**Kick-off: reducer for the new light-arm joint**

We run our own fleet of light handling arms and repair them ourselves. The new joint needs a flat harmonic drive gear reducer, size 20, ratio 50:1. Those we can buy as sealed units are scrapped when their input side wears, and we pay for that. We need 2,000 a year at a works cost of about €250 each.

**Duty**
- 17 N m rated and 69 N m momentary output torque; 90 N m tilting moment from the arm.
- The motor gives 0.5 N m at rated load.
- 10,000 hours at rated torque and 2,000 rpm average input speed.
- Backlash 20 arc seconds at most.

**Room**
- At most 34 mm long over everything, and 0.7 kg.
- A 12 mm cable tube runs through the centre.

**What it fits**
- Joint housing: 70 mm H7 bore, twelve M3 screws on a 64 mm circle that pass right through the reducer.
- Motor housing: 58 mm H7 recess, 2.5 mm deep.
- Motor shaft: 20 mm, hollow, with a shoulder for four M3 screws on 26 mm. It runs in its own bearings, which can centre and axially hold whatever is screwed to it.
- Arm link: 18 mm spigot, 3 mm long, with eight M6 screws on 34 mm.

**Surroundings**
- Indoors. The output face sees dust and wiping, and no grease may escape there. The input side opens into the closed motor housing.

**Repair**
- Our workshop has hex keys and a small bench press. It must be able to renew the grease and the input bearing without disturbing the bearing that carries the arm.

Processes and suppliers are open.

# The design

## What the duty asks for

- Input: 17 / 50 = 0.34 N m. The motor's 0.5 N m leaves 0.16 N m for losses, so 68% efficiency is enough. I put no rubbing seal on the fast side.
- Life: 10,000 h × 60 × 2,000 rpm = 1.2 × 10⁹ input turns. The flexible gear bends twice a turn, so it must stay below its endurance limit.
- Strength: 69 N m through every output joint, and 90 N m of tilt on the output bearing.

## Fitting gear and bearing into 34 mm

| Choice | Option | At the brief's limits | Result |
|---|---|---|---|
| Flexible gear | Cup half as long as its 49 mm bore | 16 mm flange + 24.5 + 0.4 = 40.9 mm | Too long |
| | Plain toothed ring in two rigid gears | Two meshes, 2 × 16 = 32 arc seconds | Too much backlash |
| | Short cup, 17.1 mm | 33.5 mm overall | Chosen |
| Output bearing | Separate crossed roller bearing | Only 1.5 mm of steel between groove and M3 holes | No room for a ring and its seat |
| | Races cut into body and flange | 50 mm roller circle | Chosen |
| Outer race | Two rings clamped together | A second ring to forge, harden and grind | Costs more |
| | One ring, loading hole and plug | One small turned plug | Chosen |

The 0.7 kg limit allows a steel body, so the body itself can be the race.

## A short cup that flares

The cup is sprung 0.45 mm outward at the balls, which run 11.6 mm above its diaphragm. The wall therefore leans by 0.45 / 11.6 = 0.039, or 2.2 degrees. Three things follow.

- The teeth are sunk by 0.039 mm for each mm past the balls, so they stay level on the long axis.
- The diaphragm thins along an arc from 0.24 to 0.15 mm to spread the bending. I estimate 196 MPa reversed there.
- The rim is 0.45 mm thick under the teeth at the balls. Plain ring bending is 3 × 206,000 × 0.225 × 0.45 / 24.725² = 102 MPa, or about 250 MPa with tooth roots. In a cup 3.5 mm shorter, with the balls 8.1 mm above the diaphragm, I estimate that twist lifts this to as much as 440 MPa between the axes. Steel at 40 HRC, polished, should endure about 500 MPa. That margin would be narrow, 500 / 440 = 1.14, and a cup that breaks lets the arm drop. So the cup fills the length limit to within 0.5 mm. The 190 MPa from twist falls with the lean, to 190 × 8.1 / 11.6 = 133 MPa. That makes 383 MPa and a margin of 500 / 383 = 1.31. It rests on estimates, so the cup must pass an endurance test before release.

Torque shear peaks at 18.5 mm radius, where the diaphragm is 0.163 mm thick: 69,000 / (2π × 18.5² × 0.163) = 197 MPa, or 49 MPa at rated torque.

## Teeth with one micrometre of play

The cup has 100 teeth and the ring 102, module 0.5; 100 / 2 gives the ratio. Cup teeth are involutes, which a straight-sided hob cuts; a double-arc hob would be a dearer special. The ring's broach is special anyway, so its gaps follow the path of the cup's tooth, plus 0.001 mm a flank and some relief at the tip. Backlash is 0.002 / 25.85 rad = 16 arc seconds. Machining alone won't hold that, so cups and rings are gauged and paired, with a cam of matching size group.

## Keeping the input bearing off its edges

A thin flexible ball bearing, 36 × 49 × 5.2 mm, sits on an oval cam. Over its width the cup flares 5.2 × 0.039 = 0.2 mm, so a straight outer ring would bear on its edge. I order the ring crowned to 15 mm radius; the contact then moves only 15 × 0.039 = 0.6 mm from the balls' plane.

The motor shaft already centres and holds the cam, so a floating coupling would add parts for nothing. The oval is finish-milled in the same set-up as the bore, which saves a cam-grinding step.

## 90 N m on a 50 mm roller circle

There are 26 rollers, 5 × 4.8 mm, with 13 facing each way. The highest roller load is 2 × 90 / (13 × 0.025) / cos 45° = 783 N. On 3.65 mm of groove face that gives about 1,820 MPa of contact pressure at the inner race. Hardened raceways stand about 4,000 MPa statically.

Rollers enter through an 8 mm radial hole. I estimate that they push its plug outward with 1.4 kN; the 2 mm cross pin takes 1,400 / (2 × 3.14) = 223 MPa.

## 69 N m through a 2 mm boss

Nine M4 screws at about 4 kN each, with 0.12 friction at 12 mm radius, hold 52 N m. That covers rated torque but not 69 N m. Three 3 mm dowels on a 27 mm circle carry the whole peak alone: 69,000 / 13.5 / 3 = 1,704 N each, or 241 MPa of shear. Their holes are reamed through cup and flange together.

At the housing, 69 N m is 180 N a screw on the twelve M3s; at the link, 507 N on the eight M6s. At 0.12 friction that takes 1.5 and 4.2 kN of preload, which class 8.8 screws give.

## Grease and cable tube

A 45 × 55 × 4 mm lip seal closes the output side, with a second lip against dust and wiping. An O-ring lies round the ring gear's spigot, and a face groove takes a 21 × 1.5 mm O-ring against the link. The passage is 14 mm at its narrowest. It is open to the inside of the cup, so the joint must seal its cable tube.

## Pieces and how they are made

| Piece | Material | Process | What it asks of the shape |
|---|---|---|---|
| Outer race | 100Cr6 | Forged ring, turned, drilled, raceway hardened, ground | Relief at the groove's apex |
| Loading plug | 100Cr6 | Turned, hardened at the groove, ground | Soft steel at the pin |
| Output flange | 100Cr6 | Forged disc, turned, tapped, hardened at the rim, ground | Threads in the soft middle |
| Circular spline | 42CrMo4, 30 HRC | Forged ring, turned, broached, ground | Free run-out below the teeth |
| Flexspline | 42CrMo4, 40 HRC | Forged, tempered, turned thin on a plug, hobbed, polished | Plain bore to support the wall |
| Cam | C45 | Turned slug, milled | Oval, bore and threads in one set-up |
| 26 spacers | PA6 | Injection moulded | Parting at mid-height |

Bought: flexible bearing, rollers, dowels, screws, lip seal and O-ring.

## Assembly and bench repair

1. Nest the flange in the race, feed in rollers and spacers, then fit plug and pin.
2. Press in the lip seal over a fitting cone.
3. Fit the cup to its own flange, mark to mark, with dowels and screws.
4. Press the cam into its bearing, and push both into the cup.
5. Lay in the O-ring, lower the ring gear over the oval cup and fit four M2 screws. It also shuts in the plug's pin.

For repair, the four M2 screws release the ring gear. That bares the teeth for fresh grease; the input bearing already lies open on the motor side. The cam's threads take a puller, and the output bearing stays closed. The workshop has no puller, so I supply one that works with a hex key: a turned steel mushroom and four M3 × 16 screws. Its 15.8 mm stem passes through the cam's bore and stands on the step in the flange, where the bore narrows from 16 to 14 mm. The screws go through its 5 mm thick head into the cam and draw it up, with its bearing. The stem is 27 mm long, which gives the cam 6.8 mm of lift; the bearing needs 6.1 mm to leave the cup. The pull on the thin cup must be tested before release. For refitting I also supply a punch with a collar that stops on the cup's rim. Neither tool is in the model yet.

## Check against the brief

| Target | Verdict |
|---|---|
| Ratio 50:1 | Met, 100 / (102 − 100) = 50 |
| 17 N m from 0.5 N m | To be tested |
| 69 N m momentary | To be tested; dowels 241 MPa, diaphragm 197 MPa |
| 90 N m tilt | To be tested; 1,820 MPa contact pressure |
| 10,000 h | To be tested; estimated margin of 1.31 in the cup's rim; the rolling life of the input and output bearings must still be worked out |
| Backlash 20 arc seconds | To be tested; 16 by tooth play |
| 34 mm long | Met, 33.5 mm |
| 0.7 kg | Met, about 0.63 kg |
| 12 mm tube | Met, 14 mm passage |
| Housing, motor and link fits | Met: body 70 h7, twelve 3.5 mm holes on 64 mm; pilot 58 h7 × 2 mm; cam 20 H7, four M3 on 26 mm; link bore 18 H7 × 4 mm, eight M6 on 34 mm |
| No grease at the output face | To be tested, as is the dust lip; the buyer has yet to confirm that the joint seals the tube |
| Bench repair | To be tested; the output bearing stays closed, and the cam is to come out with a hex key and the puller and go back with the punch; both tools are still to be drawn |
| €250 | Not costed; pieces and assembly must be priced at 2,000 a year before release; served by the one-piece race, straight-sided hob and milled cam |

Trade-offs I accept:
- The crowned bearing is a special order, so the workshop must stock it.
- Cup and flange are a marked pair, as are plug and race; a new cup means reaming again.
- A diaphragm only 0.02 mm too thick raises its bending to an estimated 221 MPa.

design.py (build123d, millimetres) builds the pieces and their assembly, and ends with product, the parts list, where each made piece names the folder of its shop programs. Its other words: bodies: what moves as one, the first standing still; joins: how the copies of a body hold; joints: a tree, each at 0 in the pose drawn; flexible: thin and springy; couples: gears, screws, belts and cables; order: each copy with the way it comes from, and how far; show: about six seconds of the product at work; stands: false if it is held, hung or bolted down; mounted: what a wall, door or bench holds; set: formed after fitting; hosted: borne by the machine named in part_of; planet: wheels on a carrier; bends: pressed aside as the other moves; part_of: the larger machine; yearly: how many are made in a year; spec: the ratings, loads, sizes and flows of such a product; aside: pushed off its place meanwhile; tolerances: datums, sizes and fits that matter, by piece.

FILE: design.py
"""Ultra-flat cup-type strain wave gear unit, size 20, ratio 50:1, standing on its output face."""
import functools
import math

from build123d import *


# Body
body_d = 70  # h7
edge = 0.3  # chamfers and lead-ins
deburr = 0.1
drill_point = 118
pin_d, pin_press, pin_drill = 3, 0.02, 2.8  # ISO 8734 hardened dowels, m6; their seats are drilled, then reamed tight
bolt_circle = 64
mount_count, mount_hole = 12, 3.5  # for the joint's M3 screws
mount_angle = 180 / mount_count
join_count, join_d, join_pitch = 4, 2, 0.4  # ISO 4762 M2
join_head = (3.8, 2, 1.5)  # diameter, height, key
join_hole, join_seat_d, join_seat_depth = 2.4, 4.2, 3.8
join_length, join_thread_depth, join_drill_depth = 12, 4, 5.5

# Gearing
module, pressure_angle = 0.5, 20
cup_teeth, ring_teeth = 100, 102
ratio = cup_teeth / (ring_teeth - cup_teeth)
deflection = 0.9 * module  # of the cup at the balls, on the radius
tooth_height = 0.8
tooth_thinning, root_fillet = 0.25, 0.15  # wide, rounded roots take the rim's bending, 250 MPa
tip_clearance = 0.1
flank_play = 0.001  # 16 arc seconds of backlash: cups and rings are gauged and paired, and each pair gets a cam of its size group
ring_addendum, tip_relief = 0.35, 0.05  # the ring's flank falls back toward its tip, so that teeth enter freely when torque winds the cup up
tooth_end = 0.8  # height of the chamfer on the ends of the teeth
wave_angle = 32 * 360 / ring_teeth  # the cam's long axis points into the ring's 32nd gap

# Flexspline
cup_bore = 49
cup_length = 17.1  # as long as the unit allows, to lessen the wall's lean; the rim rises 0.24 on the short axis, and still stays under the pilot's face
cup_hardness = 40  # HRC: polished, it endures about 500 MPa reversed
mouth_lead = (0.08, 0.3)  # across and along, for the wave bearing
rim_wall, barrel_wall = 0.45, 0.2
diaphragm_root, diaphragm_edge, diaphragm_thin_d = 0.24, 0.15, 40  # it thins along an arc, so that the wave bends it evenly: 196 MPa
corner_r, blend_r = 1.2, 0.5
barrel_end = 9.5  # from here the teeth rise to their full height at the balls
boss_height, boss_bore = 2, 16
boss_d = 32
boss_circle, boss_count, boss_hole, boss_angle = 24, 9, 4.5, 90
boss_screw_d, boss_screw_pitch = 4, 0.7  # ISO 7380 M4, class 10.9
boss_screw_head = (7.6, 2.2, 2.5)  # diameter, height, key
boss_screw_length, boss_thread_depth, boss_drill_depth = 8, 7.2, 8.5
dowel_circle, dowel_count, dowel_length = 27, 3, 6  # between the screws; they alone carry the momentary torque, at 240 MPa of shear
dowel_ream_depth, dowel_drill_depth = 4.6, 5.2  # in the flange
dowel_angle = boss_angle + 180
cup_root_r = cup_bore / 2 + rim_wall
cup_tip_r = cup_root_r + tooth_height
rim_middle = cup_root_r - rim_wall / 2
cup_shift = (cup_root_r - module * cup_teeth / 2) / module + 1.25

# Circular spline
spline_height = 13
ring_hardness = 30  # HRC, softer than the cup that slides on it
pilot_d, pilot_height, pilot_root_r = 58, 2, 0.2  # h7
ring_width = 6  # of the teeth
pocket_d = 53.5  # room for the cup
spigot_d, spigot_length, spigot_play = 56, 2.2, 0.01
ring_tip_r = cup_root_r + deflection + tip_clearance
ring_root_r = cup_tip_r + deflection + tip_clearance

# Wave generator
cam_d = 36  # mean diameter of the oval
cam_height = 5.2
cam_bore = 20  # H7, for the motor shaft
cam_circle, cam_count, cam_thread, cam_pitch, cam_sink = 26, 4, 3, 0.5, 3.6  # M3
cam_hole_angle = 12  # from the long axis
cam_press = 0.012  # swells the inner ring by 0.01, which the bearing's clearance takes up: the cup is not pushed out further
cam_lead, cam_lead_angle = 0.5, 30  # on the inner face; wider than the deflection, so that it starts in the round ring
cam_sunk = 1.3  # under the pilot's face
ball_count, ball_d = 23, 4
ball_circle = (cam_d + cup_bore) / 2
ball_gap, ball_groove_r = 3.4, 2.05  # between the rings' lands
bearing_clearance = (0.01, 0.015)  # radial, before it is fitted
bearing_crown_r = 15  # of the outer ring's outside: the flaring cup rocks on it over the balls, and neither twists nor squeezes the ring
bearing_corner = 0.3  # of the outer ring; with the crown it is wider than the deflection, so that it starts in the round cup
cage_width, cage_back, cage_prong, cage_pocket = 2.4, 3.2, 1.2, 4.1
grease_coat, grease_level, grease_width = 0.2, 1.55, 4.4
grease_lump = (2.9, 2, 0.6)  # over each prong of the cage

# Crossed roller bearing
race_height = 17.5
race_z = 1  # the output face stands proud of the race
roller_count, roller_d, roller_length = 26, 5, 4.8
roller_circle, roller_z = 50, 11
shoulder_r = 0.5  # at the ground shoulders of both races
roller_preload = 0.006  # the grooves are this much tighter than a roller, set by the rollers' size group
race_gap = 1  # between the lands of the two races
relief_width, relief_depth = 0.9, 0.2  # past the apex of each groove
spacer_d, spacer_height, spacer_seat_r, spacer_draft = 4, 2.1, 2.6, 2
spacer_web = 0.9  # leaves the whole train 2.2 mm of play, too little for a spacer to turn over
plug_d, plug_sink, plug_end, plug_angle = 8, 8.8, 34.6, 120  # loading plug at the back
plug_play = 0.005  # ground to a push fit in its own race, so that the pin draws it back to where its groove was ground
plug_pin_d, plug_pin_length, plug_pin_drill = 2, 14, 1.8
plug_pin_x = plug_end - 1.5 * plug_pin_d  # leaves 2 of steel to the plug's end and 1.9 to its groove
plug_pin_seat = plug_pin_length + (plug_pin_d - plug_pin_drill) / 2  # reamed so deep that the pin's chamfer stops on the step; a drift passes the hole below
seal_d, seal_width, seal_grip, seal_room = 55, 4, 0.1, 1  # shaft seal 45 x 55 x 4
seal_depth, seat_lead, seat_lead_angle = seal_width + 0.3, 0.8, 20  # its seat, to DIN 3760
oring_cord, oring_recess_d, oring_recess_depth = 1, 58.7, 0.75  # O-ring 56 x 1
groove_apex = (roller_d - roller_preload) / math.sqrt(2)  # from the roller's centre
groove_mouth = groove_apex - race_gap / 2  # half its width at the lands
feed_step = 180 / roller_count  # from a roller to the next spacer

# Output flange
flange_height = 16
upper_bore_depth = 4
through_bore = 14  # for the joint's cable tube
output_d = 45  # h7 pilot and hardened seal track
track_lead, track_lead_angle = 0.6, 30  # blended; kept short for the pilot's sake, so the seal goes on over a fitting cone
output_bore, output_bore_depth = 18, 4  # H7
output_circle, output_count, output_thread, output_pitch = 34, 8, 6, 1  # M6
output_thread_depth, output_drill_depth = 7, 9
face_groove_d, face_groove_width, face_groove_depth = 23, 2, 1.15  # for the load's O-ring 21 x 1.5, which seals the bore
collar_d, collar_height, boss_play = 35, 1.2, 0.01  # centres the cup's boss
shoulder_z = race_z + seal_depth + seal_room

# Heights above the output face; those named for the cup or the race are above that piece's own underside
spline_z = race_z + race_height
overall_height = spline_z + spline_height + pilot_height
ball_z = overall_height - cam_sunk - cam_height / 2
cup_ball_z = ball_z - flange_height
race_groove_z = roller_z - race_z
race_step_z = flange_height - race_z
join_angle = -plug_angle  # the race's own x axis runs through the loading hole

# Slopes
tooth_relief = deflection / (cup_ball_z - boss_height)  # past the balls the teeth sink as much as the cup flares on the long axis
tooth_rise = (cup_tip_r - cup_bore / 2 - barrel_wall) / (cup_ball_z - barrel_end)
root_start = cup_ball_z - tooth_height / tooth_rise
seat_flare = seat_lead * math.tan(math.radians(seat_lead_angle))
track_taper = track_lead * math.tan(math.radians(track_lead_angle))
cam_lead_length = cam_lead / math.tan(math.radians(cam_lead_angle))


def oval(d, wave=deflection):
    """A circle of diameter d, sprung out by wave along x and in by as much along y."""
    with BuildSketch(mode=Mode.PRIVATE) as outline:
        if wave:
            Ellipse(d / 2 + wave, d / 2 - wave)
        else:
            Circle(d / 2)
    return outline.sketch


def round_the_oval(d, count, wave=deflection, start=0.0):
    """Evenly spaced places on an oval, each with its x axis pointing outward."""
    path = oval(d, wave).edge()
    steps = [(k + start) / count for k in range(count)]
    return [Plane(path @ s, x_dir=(path % s).cross(Vector(0, 0, 1)), z_dir=(0, 0, 1)).location for s in steps]


def oval_band(width, z):
    """A band of that width along the balls' path, at height z."""
    with BuildSketch(Plane.XY.offset(z), mode=Mode.PRIVATE) as band:
        add(oval(ball_circle + width))
        add(oval(ball_circle - width), mode=Mode.SUBTRACT)
    return band.sketch


def flare(z, wave=deflection):
    """The cup's deflection at its height z: it grows in a straight line from the diaphragm, and is the cam's at the balls."""
    return wave * (z - boss_height) / (cup_ball_z - boss_height)


def relief(z):
    """How far the cup's teeth and their roots are sunk at its height z."""
    return tooth_relief * max(z - cup_ball_z, 0)


def half_tooth(r):
    alpha = math.radians(pressure_angle)
    beta = math.acos(module * cup_teeth / 2 * math.cos(alpha) / r)
    at_pitch = (math.pi / 2 + 2 * cup_shift * math.tan(alpha) - tooth_thinning / module) / cup_teeth
    return r * (at_pitch + math.tan(alpha) - alpha - math.tan(beta) + beta)


@functools.cache
def flank_sweep():
    """A cup tooth's flank as its gap in the ring sees it, step by step from the long axis to the short; last, the track of its tip."""
    steps, radii = 10 * cup_teeth, [cup_root_r + tooth_height * k / 8 for k in range(9)]
    places = round_the_oval(2 * rim_middle, steps)[:steps // 4]
    seen = [Rot(0, 0, -360 * k / steps * cup_teeth / ring_teeth) * place for k, place in enumerate(places)]
    flanks = [[(place * Pos(r - rim_middle, half_tooth(r))).position for r in radii] for place in seen]
    return [*flanks, [flank[-1] for flank in flanks]]


def half_gap(r):
    """Half the width of a gap in the ring at radius r: the envelope of the cup tooth's path, its play, and the relief at the tip."""
    swept = max(a.Y + (b.Y - a.Y) * (r - a.X) / (b.X - a.X) for line in flank_sweep() for a, b in zip(line, line[1:]) if (a.X - r) * (b.X - r) < 0)
    return swept + flank_play + tip_relief * max(1 - (r - ring_tip_r) / ring_addendum, 0) ** 2


def ring_gap():
    """The arcs of one gap in the ring, from tip to tip: double-arc flanks and a round root. A third of the cup's teeth lie on them at once."""
    knee, foot = ring_tip_r + ring_addendum, cup_tip_r + deflection - tip_clearance / 5
    flank = [(r, half_gap(r)) for r in (ring_tip_r, (ring_tip_r + knee) / 2, knee, (knee + foot) / 2, foot)]
    points = [*[(r, -half) for r, half in flank], (ring_root_r, 0), *flank[::-1]]
    return [Edge.make_three_point_arc(*points[k:k + 3]) for k in range(0, len(points) - 1, 2)]


def raceway(side, z):
    """Corners (r, z), from below, of the 90 degree groove and its relief: side 1 in the outer race, -1 in the inner."""
    half = relief_width / 2
    lower = [(race_gap / 2, groove_mouth), (groove_apex - half, half), (groove_apex + relief_depth, half)]
    return [(roller_circle / 2 + side * r, z - h) for r, h in lower] + [(roller_circle / 2 + side * r, z + h) for r, h in lower[::-1]]


def blind_hole(d, depth, drill_d, drill_depth):
    """A hole down from z = 0 that is tapped or reamed to d, with its countersink and the drill's point."""
    core = drill_d / 2
    point = core / math.tan(math.radians(drill_point / 2))
    with BuildPart(mode=Mode.PRIVATE) as hole:
        with BuildSketch(Plane.XZ):
            Polygon((0, 0), (0, -drill_depth - point), (core, -drill_depth), (core, -depth), (d / 2, -depth),
                    (d / 2, -deburr), (d / 2 + deburr, 0), align=None)
        revolve(axis=Axis.Z)
    return hole.part


def corners(sketch, *points):
    """The sketch's vertices at these points."""
    return [sketch.vertices().sort_by_distance((*point, 0))[0] for point in points]


def make_outer_race():
    outside, land = body_d / 2, (roller_circle + race_gap) / 2
    oring_z = race_height - oring_recess_depth
    with BuildPart() as race:
        with BuildSketch(Plane.XZ) as section:
            Polygon((seal_d / 2 + seat_flare, 0), (outside, 0), (outside, race_height), (oring_recess_d / 2, race_height), (oring_recess_d / 2, oring_z),
                    (spigot_d / 2, oring_z), (spigot_d / 2, race_step_z), (land, race_step_z), *raceway(1, race_groove_z)[::-1],
                    (land, seal_depth), (seal_d / 2, seal_depth), (seal_d / 2, seat_lead), align=None)
            chamfer(corners(section, (outside, 0), (outside, race_height), (spigot_d / 2, oring_z), (land, race_step_z), (land, seal_depth)), edge)
            fillet(corners(section, (seal_d / 2, seal_depth), (spigot_d / 2, race_step_z)), shoulder_r)
        revolve(axis=Axis.Z)
        with Locations(Pos(0, 0, race_height), Rot(180, 0, 0)):
            with PolarLocations(bolt_circle / 2, mount_count, mount_angle):
                CounterSinkHole(mount_hole / 2, mount_hole / 2 + deburr, counter_sink_angle=90)
        with Locations((0, 0, race_height)):
            with PolarLocations(bolt_circle / 2, join_count, join_angle):
                add(blind_hole(join_d, join_thread_depth, join_d - join_pitch, join_drill_depth), mode=Mode.SUBTRACT)
            # Pin hole and loading hole
            with Locations((plug_pin_x, 0)):
                Hole(plug_pin_drill / 2)
                CounterSinkHole(plug_pin_d / 2, plug_pin_d / 2 + edge, plug_pin_seat, counter_sink_angle=90)
        with Locations(Plane.YZ.offset(outside)):
            with Locations((0, race_groove_z)):
                CounterSinkHole(plug_d / 2, plug_sink / 2, outside - land + 1, counter_sink_angle=90)
    return race.part


def make_loading_plug():
    """Its origin is on the unit's axis: the inner end is ground flush with the outer race's groove"""
    land = (roller_circle + race_gap) / 2
    with BuildPart() as plug:
        with BuildSketch(Plane.YZ):
            Circle((plug_d - plug_play) / 2)
        extrude(amount=plug_end)
        chamfer(plug.faces().sort_by(Axis.X)[-1].edges(), edge)
        with BuildSketch(Plane.XZ):
            Polygon((0, -plug_d), (land, -plug_d), *raceway(1, 0), (land, plug_d), (0, plug_d), align=None)
        revolve(axis=Axis.Z, mode=Mode.SUBTRACT)
        # Reamed H7, a close fit on the m6 pin
        with Locations((plug_pin_x, 0)):
            Hole(plug_pin_d / 2)
    return plug.part


def make_output_flange():
    land, top = (roller_circle - race_gap) / 2, flange_height + collar_height
    step_z = flange_height - upper_bore_depth
    with BuildPart() as flange:
        with BuildSketch(Plane.XZ) as section:
            Polygon((output_bore / 2, 0), (output_d / 2 - track_taper, 0), (output_d / 2, track_lead), (output_d / 2, shoulder_z), (land, shoulder_z),
                    *raceway(-1, roller_z), (land, flange_height), (collar_d / 2, flange_height), (collar_d / 2, top), (boss_d / 2, top), (boss_d / 2, flange_height),
                    (boss_bore / 2, flange_height), (boss_bore / 2, step_z), (through_bore / 2, step_z),
                    (through_bore / 2, output_bore_depth), (output_bore / 2, output_bore_depth), align=None)
            chamfer(corners(section, (output_bore / 2, 0), (land, shoulder_z), (land, flange_height), (boss_d / 2, top),
                            (boss_bore / 2, flange_height), (through_bore / 2, step_z), (through_bore / 2, output_bore_depth)), edge)
            fillet(corners(section, (output_d / 2, shoulder_z), (output_bore / 2, output_bore_depth)), shoulder_r)
            fillet(corners(section, (output_d / 2, track_lead)), edge)
        revolve(axis=Axis.Z)
        with BuildSketch():
            Circle((face_groove_d + face_groove_width) / 2)
            Circle((face_groove_d - face_groove_width) / 2, mode=Mode.SUBTRACT)
        extrude(amount=face_groove_depth, mode=Mode.SUBTRACT)
        with Locations((0, 0, flange_height)):
            with PolarLocations(boss_circle / 2, boss_count, boss_angle):
                add(blind_hole(boss_screw_d, boss_thread_depth, boss_screw_d - boss_screw_pitch, boss_drill_depth), mode=Mode.SUBTRACT)
            with PolarLocations(dowel_circle / 2, dowel_count, dowel_angle):
                add(blind_hole(pin_d - pin_press, dowel_ream_depth, pin_drill, dowel_drill_depth), mode=Mode.SUBTRACT)
        with Locations(Rot(180, 0, 0)):
            with PolarLocations(output_circle / 2, output_count):
                add(blind_hole(output_thread, output_thread_depth, output_thread - output_pitch, output_drill_depth), mode=Mode.SUBTRACT)
    return flange.part


def make_roller_spacer():
    """Seats on its two sides cross at right angles, like the rollers"""
    with BuildPart() as spacer:
        with BuildSketch():
            Circle(spacer_d / 2)
        extrude(amount=spacer_height / 2, both=True, taper=spacer_draft)
        with Locations((0, 0, spacer_web / 2 + spacer_seat_r)):
            Cylinder(spacer_seat_r, 2 * spacer_d, rotation=(0, 90, 0), mode=Mode.SUBTRACT)
        with Locations((0, 0, -spacer_web / 2 - spacer_seat_r)):
            Cylinder(spacer_seat_r, 2 * spacer_d, rotation=(90, 0, 0), mode=Mode.SUBTRACT)
    return spacer.part


def make_circular_spline():
    outside, top, spigot = body_d / 2, spline_height + pilot_height, (spigot_d - spigot_play) / 2
    with BuildPart() as spline:
        with BuildSketch(Plane.XZ) as section:
            Polygon((pocket_d / 2, -spigot_length), (spigot, -spigot_length), (spigot, 0), (outside, 0), (outside, spline_height),
                    (pilot_d / 2, spline_height), (pilot_d / 2, top), (ring_root_r + deburr, top), (ring_tip_r, top - tooth_end),
                    (ring_tip_r, top - ring_width), (pocket_d / 2, top - ring_width), align=None)
            chamfer(corners(section, (spigot, -spigot_length), (outside, 0), (outside, spline_height), (pilot_d / 2, top), (ring_tip_r, top - ring_width)), edge)
            fillet(corners(section, (pilot_d / 2, spline_height), (spigot, 0)), pilot_root_r)
        revolve(axis=Axis.Z)
        with BuildSketch():
            with BuildLine():
                arcs = ring_gap()
                add(arcs)
                Polyline(arcs[0] @ 0, (ring_tip_r - module, 0), arcs[-1] @ 1)
            make_face()
        cutter = extrude(amount=top, mode=Mode.PRIVATE)
        with PolarLocations(0, ring_teeth):
            add(cutter, mode=Mode.SUBTRACT)
        with Locations(Pos(0, 0, spline_height), Rot(180, 0, 0)):
            with PolarLocations(bolt_circle / 2, mount_count, mount_angle):
                CounterSinkHole(mount_hole / 2, mount_hole / 2 + deburr, counter_sink_angle=90)
        with Locations(Rot(180, 0, 0)):
            with PolarLocations(bolt_circle / 2, join_count):
                CounterSinkHole(join_hole / 2, join_hole / 2 + deburr, counter_sink_angle=90)
        with Locations((0, 0, spline_height)):
            with PolarLocations(bolt_circle / 2, join_count):
                CounterBoreHole(join_hole / 2, join_seat_d / 2, join_seat_depth)
                CounterSinkHole(join_seat_d / 2, join_seat_d / 2 + deburr, join_seat_depth, counter_sink_angle=90)
    return spline.part


def cup_tooth():
    """One tooth along z, from the middle of the rim's wall at the height of the balls, with x outward."""
    root, past, fall = cup_root_r - rim_middle, 2 * tooth_height, tooth_height / tooth_end + tooth_relief
    foot = cup_root_r - deburr / 5
    flank = [(r - rim_middle, half_tooth(r)) for r in (foot, (foot + cup_tip_r) / 2, cup_tip_r)]
    toe = (flank[0][0], flank[0][1] + root_fillet)
    low, high = root_start + deburr / 2 - cup_ball_z, cup_length - deburr / 2 - cup_ball_z
    with BuildSketch(mode=Mode.PRIVATE) as section:
        with BuildLine():
            one = ThreePointArc(*flank)
            other = ThreePointArc(*[(x, -y) for x, y in flank])
            Line(one @ 1, other @ 1)
            Polyline(one @ 0, toe, (root - deburr, toe[1]), (root - deburr, -toe[1]), (toe[0], -toe[1]), other @ 0)
        make_face()
        fillet(corners(section, flank[0], (flank[0][0], -flank[0][1])), root_fillet)
    with BuildPart(mode=Mode.PRIVATE) as tooth:
        loft([Pos(-relief(z), 0, z - cup_ball_z) * section.sketch for z in (barrel_end, cup_ball_z, cup_length)], ruled=True)
        # Both ends slope down to the roots
        for z, x, way, slope in ((low, root, 1, tooth_rise), (high, root - relief(cup_length), -1, fall)):
            with BuildSketch(Plane.XZ):
                Polygon((x - past, z - way * deburr / 2), (x, z), (x + past, z + way * past / slope), (x + past, z - way * past), (x - past, z - way * past), align=None)
            extrude(amount=2 * module, both=True, mode=Mode.SUBTRACT)
    return tooth.part


def make_flexspline(wave=deflection):
    """The cup as the wave generator springs it, long axis along x. With wave = 0 it is the cup as made: round."""
    bore, boss = cup_bore / 2, (boss_d - boss_play) / 2
    corner_z, barrel_d = boss_height + corner_r, cup_bore + 2 * barrel_wall
    thick, thin = (boss, boss_height - diaphragm_root), (diaphragm_thin_d / 2, boss_height - diaphragm_edge)
    corner_start = (barrel_d / 2 - corner_r - diaphragm_edge, boss_height - diaphragm_edge)

    def level(d, z):
        return Pos(0, 0, z) * oval(d, flare(z, wave) if z > corner_z else 0)

    with BuildPart() as cup:
        # Boss, and a diaphragm that is flat inside and thins outward
        with BuildSketch(Plane.XZ) as section:
            with BuildLine():
                Polyline((bore - corner_r, boss_height), (boss_bore / 2, boss_height), (boss_bore / 2, 0), (boss, 0), thick)
                TangentArc(thin, thick, tangent=(-1, 0))
                Line(thin, corner_start)
                RadiusArc(corner_start, (barrel_d / 2, corner_z), -corner_r - diaphragm_edge)
                Line((barrel_d / 2, corner_z), (bore, corner_z))
                RadiusArc((bore, corner_z), (bore - corner_r, boss_height), corner_r)
            make_face()
            fillet(corners(section, thick), blend_r)
            chamfer(corners(section, (boss_bore / 2, boss_height), (boss, 0)), edge)
        revolve(axis=Axis.Z)
        # Barrel and rim, round at the diaphragm and ever more oval toward the mouth
        loft([level(barrel_d, corner_z), level(barrel_d, barrel_end),
              *[level(2 * (cup_root_r - relief(z)), z) for z in (root_start, cup_ball_z, cup_length)]], ruled=True)
        loft([*[level(cup_bore, z) for z in (corner_z, barrel_end, cup_length - mouth_lead[1])], level(cup_bore + 2 * mouth_lead[0], cup_length)],
             ruled=True, mode=Mode.SUBTRACT)
        with Locations((0, 0, boss_height)):
            with PolarLocations(boss_circle / 2, boss_count, boss_angle - wave_angle):
                CounterSinkHole(boss_hole / 2, boss_hole / 2 + deburr, counter_sink_angle=90)
            # H7, so that the m6 dowels sit without play
            with PolarLocations(dowel_circle / 2, dowel_count, dowel_angle - wave_angle):
                CounterSinkHole(pin_d / 2, pin_d / 2 + deburr, counter_sink_angle=90)
        # Teeth: the rim bends without stretching, so they keep their pitch and lean with the wall
        tooth = cup_tooth()
        at_balls, at_mouth = ([Pos(0, 0, z) * place for place in round_the_oval(2 * rim_middle, cup_teeth, flare(z, wave))] for z in (cup_ball_z, cup_length))
        leans = [(b.position - a.position).normalized() for a, b in zip(at_balls, at_mouth)]
        with Locations(*[Plane(a.position, x_dir=a.y_axis.direction.cross(lean), z_dir=lean) for a, lean in zip(at_balls, leans)]):
            add(tooth)
    return cup.part


def make_cam():
    with BuildPart() as cam:
        extrude(oval(cam_d + cam_press), amount=cam_height)
        inner_face = cam.faces().sort_by(Axis.Z)[0]
        chamfer(inner_face.edges(), cam_lead, cam_lead_length, reference=inner_face)
        chamfer(cam.faces().sort_by(Axis.Z)[-1].edges(), edge)
        Hole(cam_bore / 2)
        chamfer(cam.edges().filter_by(GeomType.CIRCLE), edge)
        for face, angle in ((Pos(0, 0, cam_height), cam_hole_angle), (Rot(180, 0, 0), -cam_hole_angle)):
            with Locations(face):
                with PolarLocations(cam_circle / 2, cam_count, angle):
                    CounterSinkHole(cam_thread / 2, cam_sink / 2, counter_sink_angle=90)
    return cam.part


# Bought parts

def make_bearing_ring(inside, outside):
    """A ring of the flexible bearing, as the cam springs it. The outer ring's outside is crowned."""
    with BuildPart() as ring:
        loft([Pos(0, 0, z) * oval(outside - (z ** 2 / bearing_crown_r if outside == cup_bore else 0)) for z in (-cam_height / 2, 0, cam_height / 2)])
        chamfer(ring.faces().filter_by(Axis.Z).edges(), bearing_corner if outside == cup_bore else 2 * deburr)
        extrude(oval(inside), amount=cam_height, both=True, mode=Mode.SUBTRACT)
        chamfer([rim for face in ring.faces().filter_by(Axis.Z) for rim in face.inner_wires().edges()], 2 * deburr)
        track = ball_circle + math.copysign(2 * ball_groove_r - ball_d, ball_circle - outside)
        with BuildSketch(Plane.XZ):
            with Locations((track / 2 + deflection, 0)):
                Circle(ball_groove_r)
        sweep(path=oval(track).wire(), is_frenet=True, mode=Mode.SUBTRACT)
    return ring.part


def make_ball():
    with BuildPart() as ball:
        Sphere(ball_d / 2)
    return ball.part


def make_ball_cage():
    with BuildPart() as cage:
        extrude(oval_band(cage_width, -cage_back), amount=cage_back + cage_prong)
        with Locations(*round_the_oval(ball_circle, ball_count)):
            Sphere(cage_pocket / 2, rotation=(0, 90, 0), mode=Mode.SUBTRACT)
    return cage.part


def make_grease():
    """The bearing's fill: heaped over each ball and each prong of the cage, and smeared onto the rings."""
    top = cam_height / 2
    with BuildPart() as heap:
        Sphere(ball_d / 2 + grease_coat)
        split(bisect_by=Plane.XY.offset(grease_level))
    with BuildPart() as lump:
        Box(*grease_lump, align=(Align.CENTER, Align.CENTER, Align.MIN))
        fillet(lump.edges().group_by(Axis.Z)[1] + lump.edges().group_by(Axis.Z)[2], 2 * grease_coat)
    with BuildPart() as grease:
        extrude(oval_band(ball_gap, cage_prong), amount=top - cage_prong)
        extrude(oval_band(grease_width, top), amount=grease_coat)
        extrude(oval_band(ball_gap - grease_coat, grease_level), amount=top, mode=Mode.SUBTRACT)
        with Locations(*round_the_oval(ball_circle, ball_count, start=0.5)):
            add(Pos(0, 0, grease_level) * lump.part)
        with Locations(*round_the_oval(ball_circle, ball_count)):
            add(heap.part)
            Sphere(ball_d / 2, mode=Mode.SUBTRACT)
    return grease.part


def make_roller():
    with BuildPart() as roller:
        Cylinder(roller_d / 2, roller_length)
        chamfer(roller.edges().filter_by(GeomType.CIRCLE), edge)
    return roller.part


def make_lip_seal():
    """Steel-backed nitrile: a main lip toward the grease and a dust lip toward the output"""
    shaft, seat = output_d / 2, seal_d / 2 + seal_grip / 2
    with BuildPart() as seal:
        with BuildSketch(Plane.XZ):
            Polygon((shaft + 0.9, 0), (seat, 0), (seat, seal_width - shoulder_r), (seat - shoulder_r, seal_width), (seat - 1, seal_width), (seat - 1, 1),
                    (shaft + 1.6, 1), (shaft + 1.1, 2.2), (shaft + 1.4, 3.5), (shaft + 0.4, 3.5), (shaft - seal_grip, 2.9), (shaft + 0.7, 1.1),
                    (shaft, 0.4), (shaft, 0.1), align=None)
        revolve(axis=Axis.Z)
    return seal.part


def make_o_ring():
    with BuildPart() as ring:
        Torus((spigot_d + oring_cord) / 2, oring_cord / 2)
    return ring.part


def make_pin(d, length):
    with BuildPart() as pin:
        Cylinder(d / 2, length, align=(Align.CENTER, Align.CENTER, Align.MIN))
        chamfer(pin.edges().filter_by(GeomType.CIRCLE), edge)
    return pin.part


def make_screw(d, length, head_d, head_height, key, button=False):
    with BuildPart() as screw:
        with BuildSketch(Plane.XZ):
            with BuildLine():
                rim, crown = (0.15 * head_height, 0.41 * head_d / 2) if button else (0.9 * head_height, 0.92 * head_d / 2)
                Polyline((crown, head_height), (0, head_height), (0, -length), (0.38 * d, -length), (d / 2, 0.12 * d - length), (d / 2, 0), (head_d / 2, 0), (head_d / 2, rim))
                SagittaArc((head_d / 2, rim), (crown, head_height), -0.14 * head_height if button else -0.02 * head_height)
            make_face()
        revolve(axis=Axis.Z)
        with BuildSketch(Plane.XY.offset(head_height)):
            RegularPolygon(key / 2, 6, major_radius=False)
        extrude(amount=-0.55 * head_height, mode=Mode.SUBTRACT)
    return screw.part


def on_roller_circle(k, radius=roller_circle / 2):
    """The k-th place from the loading hole: rollers take the even ones, spacers the odd."""
    return Rot(0, 0, plug_angle + k * feed_step) * Pos(radius, 0, roller_z)


def roller_place(k):
    """Each roller leans 45 degrees, the other way than its neighbours."""
    return on_roller_circle(2 * k) * Rot(0, 45 * (-1) ** k, 0)


def spacer_place(k):
    """Each spacer beds on both its rollers: square to their axes, where these pass closest."""
    sine = math.sin(math.radians(feed_step))
    radius = roller_circle / 2 * math.cos(math.radians(feed_step)) / (1 + sine ** 2)
    return on_roller_circle(2 * k + 1, radius) * Rot(math.degrees(math.atan(sine)) * (-1) ** k, 0, 0) * Rot(0, 45 + 90 * k, 0) * Rot(-90, 0, 0)


if __name__ == "__main__":
    roller, spacer, ball, dowel = make_roller(), make_roller_spacer(), make_ball(), make_pin(pin_d, dowel_length)
    boss_screw = make_screw(boss_screw_d, boss_screw_length, *boss_screw_head, button=True)
    join_screw = make_screw(join_d, join_length, *join_head)
    race_place = Location((0, 0, race_z), (0, 0, plug_angle))
    wave_place = Location((0, 0, ball_z), (0, 0, wave_angle))
    assembly = Compound(children=[
        race_place * make_outer_race(),  # Outer race-1
        race_place * Pos(0, 0, race_groove_z) * make_loading_plug(),  # Loading plug-1
        race_place * Pos(plug_pin_x, 0, race_height - plug_pin_length - edge) * make_pin(plug_pin_d, plug_pin_length),  # Plug pin-1
        race_place * Pos(0, 0, seal_depth - seal_width) * make_lip_seal(),  # Lip seal-1
        Location((0, 0, spline_z - oring_recess_depth / 2)) * make_o_ring(),  # O-ring-1
        Location((0, 0, spline_z)) * make_circular_spline(),  # Circular spline-1
        *[Pos(0, 0, spline_z + spline_height - join_seat_depth) * place * join_screw for place in PolarLocations(bolt_circle / 2, join_count)],  # Joining screw
        *[roller_place(k) * roller for k in range(roller_count)],  # Roller
        *[spacer_place(k) * spacer for k in range(roller_count)],  # Roller spacer
        Location() * make_output_flange(),  # Output flange-1
        Location((0, 0, flange_height), (0, 0, wave_angle)) * make_flexspline(),  # Flexspline-1
        *[Pos(0, 0, flange_height + boss_height - deburr - dowel_length) * place * dowel for place in PolarLocations(dowel_circle / 2, dowel_count, dowel_angle)],  # Boss dowel
        *[Pos(0, 0, flange_height + boss_height) * place * boss_screw for place in PolarLocations(boss_circle / 2, boss_count, boss_angle)],  # Boss screw
        wave_place * Pos(0, 0, -cam_height / 2) * make_cam(),  # Cam-1
        wave_place * make_bearing_ring(cam_d, ball_circle - ball_gap),  # Wave bearing inner ring-1
        wave_place * make_bearing_ring(ball_circle + ball_gap, cup_bore),  # Wave bearing outer ring-1
        *[wave_place * place * ball for place in round_the_oval(ball_circle, ball_count)],  # Wave bearing ball
        wave_place * make_ball_cage(),  # Wave bearing cage-1
        wave_place * make_grease(),  # Wave bearing grease-1
    ])


def copies(name, count):
    return [f"{name}-{k + 1}" for k in range(count)]


rated_torque, momentary_torque, input_torque, tilting_moment = 17, 69, 0.5, 90  # N m
load_arm = 100
up, down, centre = [0, 0, 1], [0, 0, -1], [0, 0, 0]
loading_way = [math.cos(math.radians(plug_angle)), math.sin(math.radians(plug_angle)), 0]
roller_train = [name for pair in zip(copies("Roller", roller_count), copies("Roller spacer", roller_count)) for name in pair]
wave_bearing = ["Wave bearing inner ring-1", "Wave bearing outer ring-1", "Wave bearing cage-1", "Wave bearing grease-1", *copies("Wave bearing ball", ball_count)]
bearing_name = f"flexible ball bearing {cam_d}x{cup_bore}x{cam_height}, outer ring crowned R{bearing_crown_r}, radial clearance {bearing_clearance[0]} to {bearing_clearance[1]}, greased"
last_roller_room = (spacer_height - spacer_web) / 2
spacers_aside = {roller_train[k]: list(on_roller_circle(k).y_axis.direction * k * last_roller_room) for k in (1, -1)}
# Rolling on both races: the train's turns, and each roller's, for one turn of the output
train_ratio = (1 - roller_d / math.sqrt(2) / roller_circle) / 2
roller_ratio = 2 * train_ratio * (1 - train_ratio) * roller_circle / roller_d


def fed_in(k):
    """The step that feeds a roller or spacer through the loading hole and pushes it round to place k."""
    return {"put": [roller_train[k]], "turn": {"at": centre, "axis": up, "angle": -k * feed_step}, "from": loading_way, "travel": 20}


product = {
    "name": "Strain wave gear unit, size 20, 50:1",
    "yearly": 2000,
    "part_of": "robot joint actuator",
    "pieces": {
        "Outer race": {"folder": "outer_race", "material": "bearing steel 100Cr6", "finish": "polished steel"},
        "Loading plug": {"folder": "loading_plug", "material": "bearing steel 100Cr6", "finish": "polished steel"},
        "Output flange": {"folder": "output_flange", "material": "bearing steel 100Cr6", "finish": "steel"},
        "Roller spacer": {"folder": "roller_spacer", "material": "PA6", "finish": "white plastic"},
        "Circular spline": {"folder": "circular_spline", "material": "alloy steel 42CrMo4", "finish": "steel"},
        "Flexspline": {"folder": "flexspline", "material": "alloy steel 42CrMo4", "finish": "steel", "flexible": True, "set": True},
        "Cam": {"folder": "cam", "material": "steel C45", "finish": "steel"},
        "Wave bearing inner ring": {"bought": bearing_name, "material": "bearing steel 100Cr6", "finish": "steel"},
        "Wave bearing outer ring": {"bought": bearing_name, "material": "bearing steel 100Cr6", "finish": "steel"},
        "Wave bearing ball": {"bought": bearing_name, "material": "bearing steel 100Cr6", "finish": "polished steel"},
        "Wave bearing cage": {"bought": bearing_name, "material": "PA6-GF30", "finish": "#e8e0c0 plastic"},
        "Wave bearing grease": {"bought": bearing_name, "material": "grease", "finish": "#f4ee5a plastic", "grams": 0.4},
        "Roller": {"bought": f"cylindrical bearing roller {roller_d}x{roller_length}, hardened and ground", "material": "bearing steel 100Cr6", "finish": "polished steel"},
        "Lip seal": {"bought": f"radial shaft seal {output_d}x{seal_d}x{seal_width} NBR", "material": "rubber NBR", "finish": "black rubber", "grams": 4},
        "O-ring": {"bought": f"ORING {spigot_d}x{oring_cord}", "material": "rubber NBR"},
        "Plug pin": {"bought": f"hardened dowel pin ISO 8734 {plug_pin_d}x{plug_pin_length}", "material": "bearing steel 100Cr6", "finish": "steel"},
        "Boss dowel": {"bought": f"hardened dowel pin ISO 8734 {pin_d}x{dowel_length}", "material": "bearing steel 100Cr6", "finish": "steel"},
        "Joining screw": {"bought": f"ISO4762 M{join_d}x{join_length}", "finish": "blackened steel"},
        "Boss screw": {"bought": f"ISO7380 M{boss_screw_d}x{boss_screw_length}", "finish": "blackened steel"},
    },
    "bodies": {
        "body": ["Outer race-1", "Circular spline-1"],
        "roller train": copies("Roller spacer", roller_count),
        **{f"roller {k + 1}": [f"Roller-{k + 1}"] for k in range(roller_count)},
        "output": ["Output flange-1", "Flexspline-1", *copies("Boss dowel", dowel_count), *copies("Boss screw", boss_count)],
        # Only the bearing's oval and inner ring turn with the cam: its outer ring turns with the cup, its balls and cage at 0.44 of the cam
        "wave generator": ["Cam-1", *wave_bearing],
    },
    "joins": [
        *[[dowel, "Output flange-1", "press"] for dowel in copies("Boss dowel", dowel_count)],
        ["Lip seal-1", "Outer race-1", "press"],
        ["Cam-1", "Wave bearing inner ring-1", "press"],
    ],
    "joints": [
        # The joint's motor shaft centres the cam and takes its thrust
        {"name": "input", "type": "hinge", "on": "body", "moves": "wave generator", "at": [0, 0, ball_z], "axis": up, "hosted": True},
        {"name": "output", "type": "hinge", "on": "body", "moves": "output", "at": [0, 0, roller_z], "axis": up},
        {"name": "roller train", "type": "hinge", "on": "body", "moves": "roller train", "at": [0, 0, roller_z], "axis": up},
        *[{"name": f"roller {k + 1}", "type": "hinge", "on": "roller train", "moves": f"roller {k + 1}",
           "at": list(roller_place(k).position), "axis": list(roller_place(k).z_axis.direction)} for k in range(roller_count)],
    ],
    "couples": [
        # Each turn of the cam walks the cup back by the two teeth that it has fewer than the ring.
        # The bearing is the driver: it presses the cup's teeth into those of the circular spline, which stands still
        {"follows": "output", "drive": "input", "ratio": -1 / ratio, "between": ["Flexspline-1", "Wave bearing outer ring-1"]},
        # The preloaded rollers roll on both races and carry their spacers round; they pass on no torque
        {"follows": "roller train", "drive": "output", "ratio": train_ratio, "between": ["Roller-2", "Outer race-1"], "friction": True, "planet": True},
        *[{"follows": f"roller {k + 1}", "drive": "output", "ratio": -roller_ratio, "between": [f"Roller-{k + 1}", "Output flange-1"], "friction": True, "planet": True}
          for k in range(roller_count)],
    ],
    # The dowels have no play to take up an offset, so their holes are drilled and reamed through both pieces, which then stay a marked pair
    "tolerances": {"together": [["Flexspline", "Output flange"], ["Loading plug", "Outer race"]]},
    "bends": [["Flexspline-1", "Wave bearing outer ring-1"]],
    "order": [
        {"put": ["Outer race-1"]},
        {"put": ["Output flange-1"], "from": up, "travel": 25},
        *[fed_in(k) for k in range(2 * roller_count - 2, 0, -1)],
        fed_in(-1),
        {"put": ["Roller-1"], "from": loading_way, "travel": 20, "aside": spacers_aside},
        # The plug goes in with a smear of sealant, which keeps the grease in
        {"put": ["Loading plug-1"], "from": loading_way, "travel": 15},
        # The pin is tapped down to its step; the circular spline later shuts it in
        {"put": ["Plug pin-1"], "from": up, "travel": 20},
        {"put": ["Lip seal-1"], "from": down, "travel": 10},
        {"put": ["Flexspline-1"], "from": up, "travel": 15},
        # The dowels clock the cup to the marks at which it was reamed with its flange; the screws' heads then cover their edges and keep them in
        {"put": copies("Boss dowel", dowel_count), "from": up, "travel": 25},
        {"put": copies("Boss screw", boss_count), "from": up, "travel": 25},
        # The bearing lies on a flat anvil, which stops the cam flush with it
        {"group": "wave generator", "steps": [{"put": wave_bearing}, {"put": ["Cam-1"], "from": up, "travel": 10}]},
        # It springs the round cup oval as it goes in; the punch has a collar that stops on the rim and sets the depth
        {"put": ["@wave generator"], "from": up, "travel": 15},
        {"put": ["O-ring-1"], "from": up, "travel": 15},
        # Only the oval cup's teeth fit the ring's; the cam is turned until the screw holes line up
        {"put": ["Circular spline-1"], "from": up, "travel": 20},
        {"put": copies("Joining screw", join_count), "from": up, "travel": 20},
    ],
    "show": [{"move": {"input": 360}, "seconds": 1.5}, {"move": {"input": 90 * ratio}, "seconds": 4.5, "steady": True}],
    "stands": False,
    "mounted": ["Outer race-1", "Circular spline-1"],
    "spec": {
        "size": [body_d, body_d, overall_height],
        "grams": 630,
        "mates": [["Circular spline-1", f"PCD {bolt_circle}"], ["Output flange-1", f"PCD {output_circle}"], ["Cam-1", f"PCD {cam_circle}"]],
        "work": [{"drive": "input", "by": "motor", "out": "output", "travel": 360 / ratio, "newtons": 1000 * rated_torque, "rated": 1000 * input_torque}],
        "loads": [{"joint": "output", "newton_metres": momentary_torque},
                  {"on": "Output flange-1", "newtons": 1000 * tilting_moment / load_arm, "way": [1, 0, 0], "at": [0, 0, roller_z - load_arm]}],
    },
}
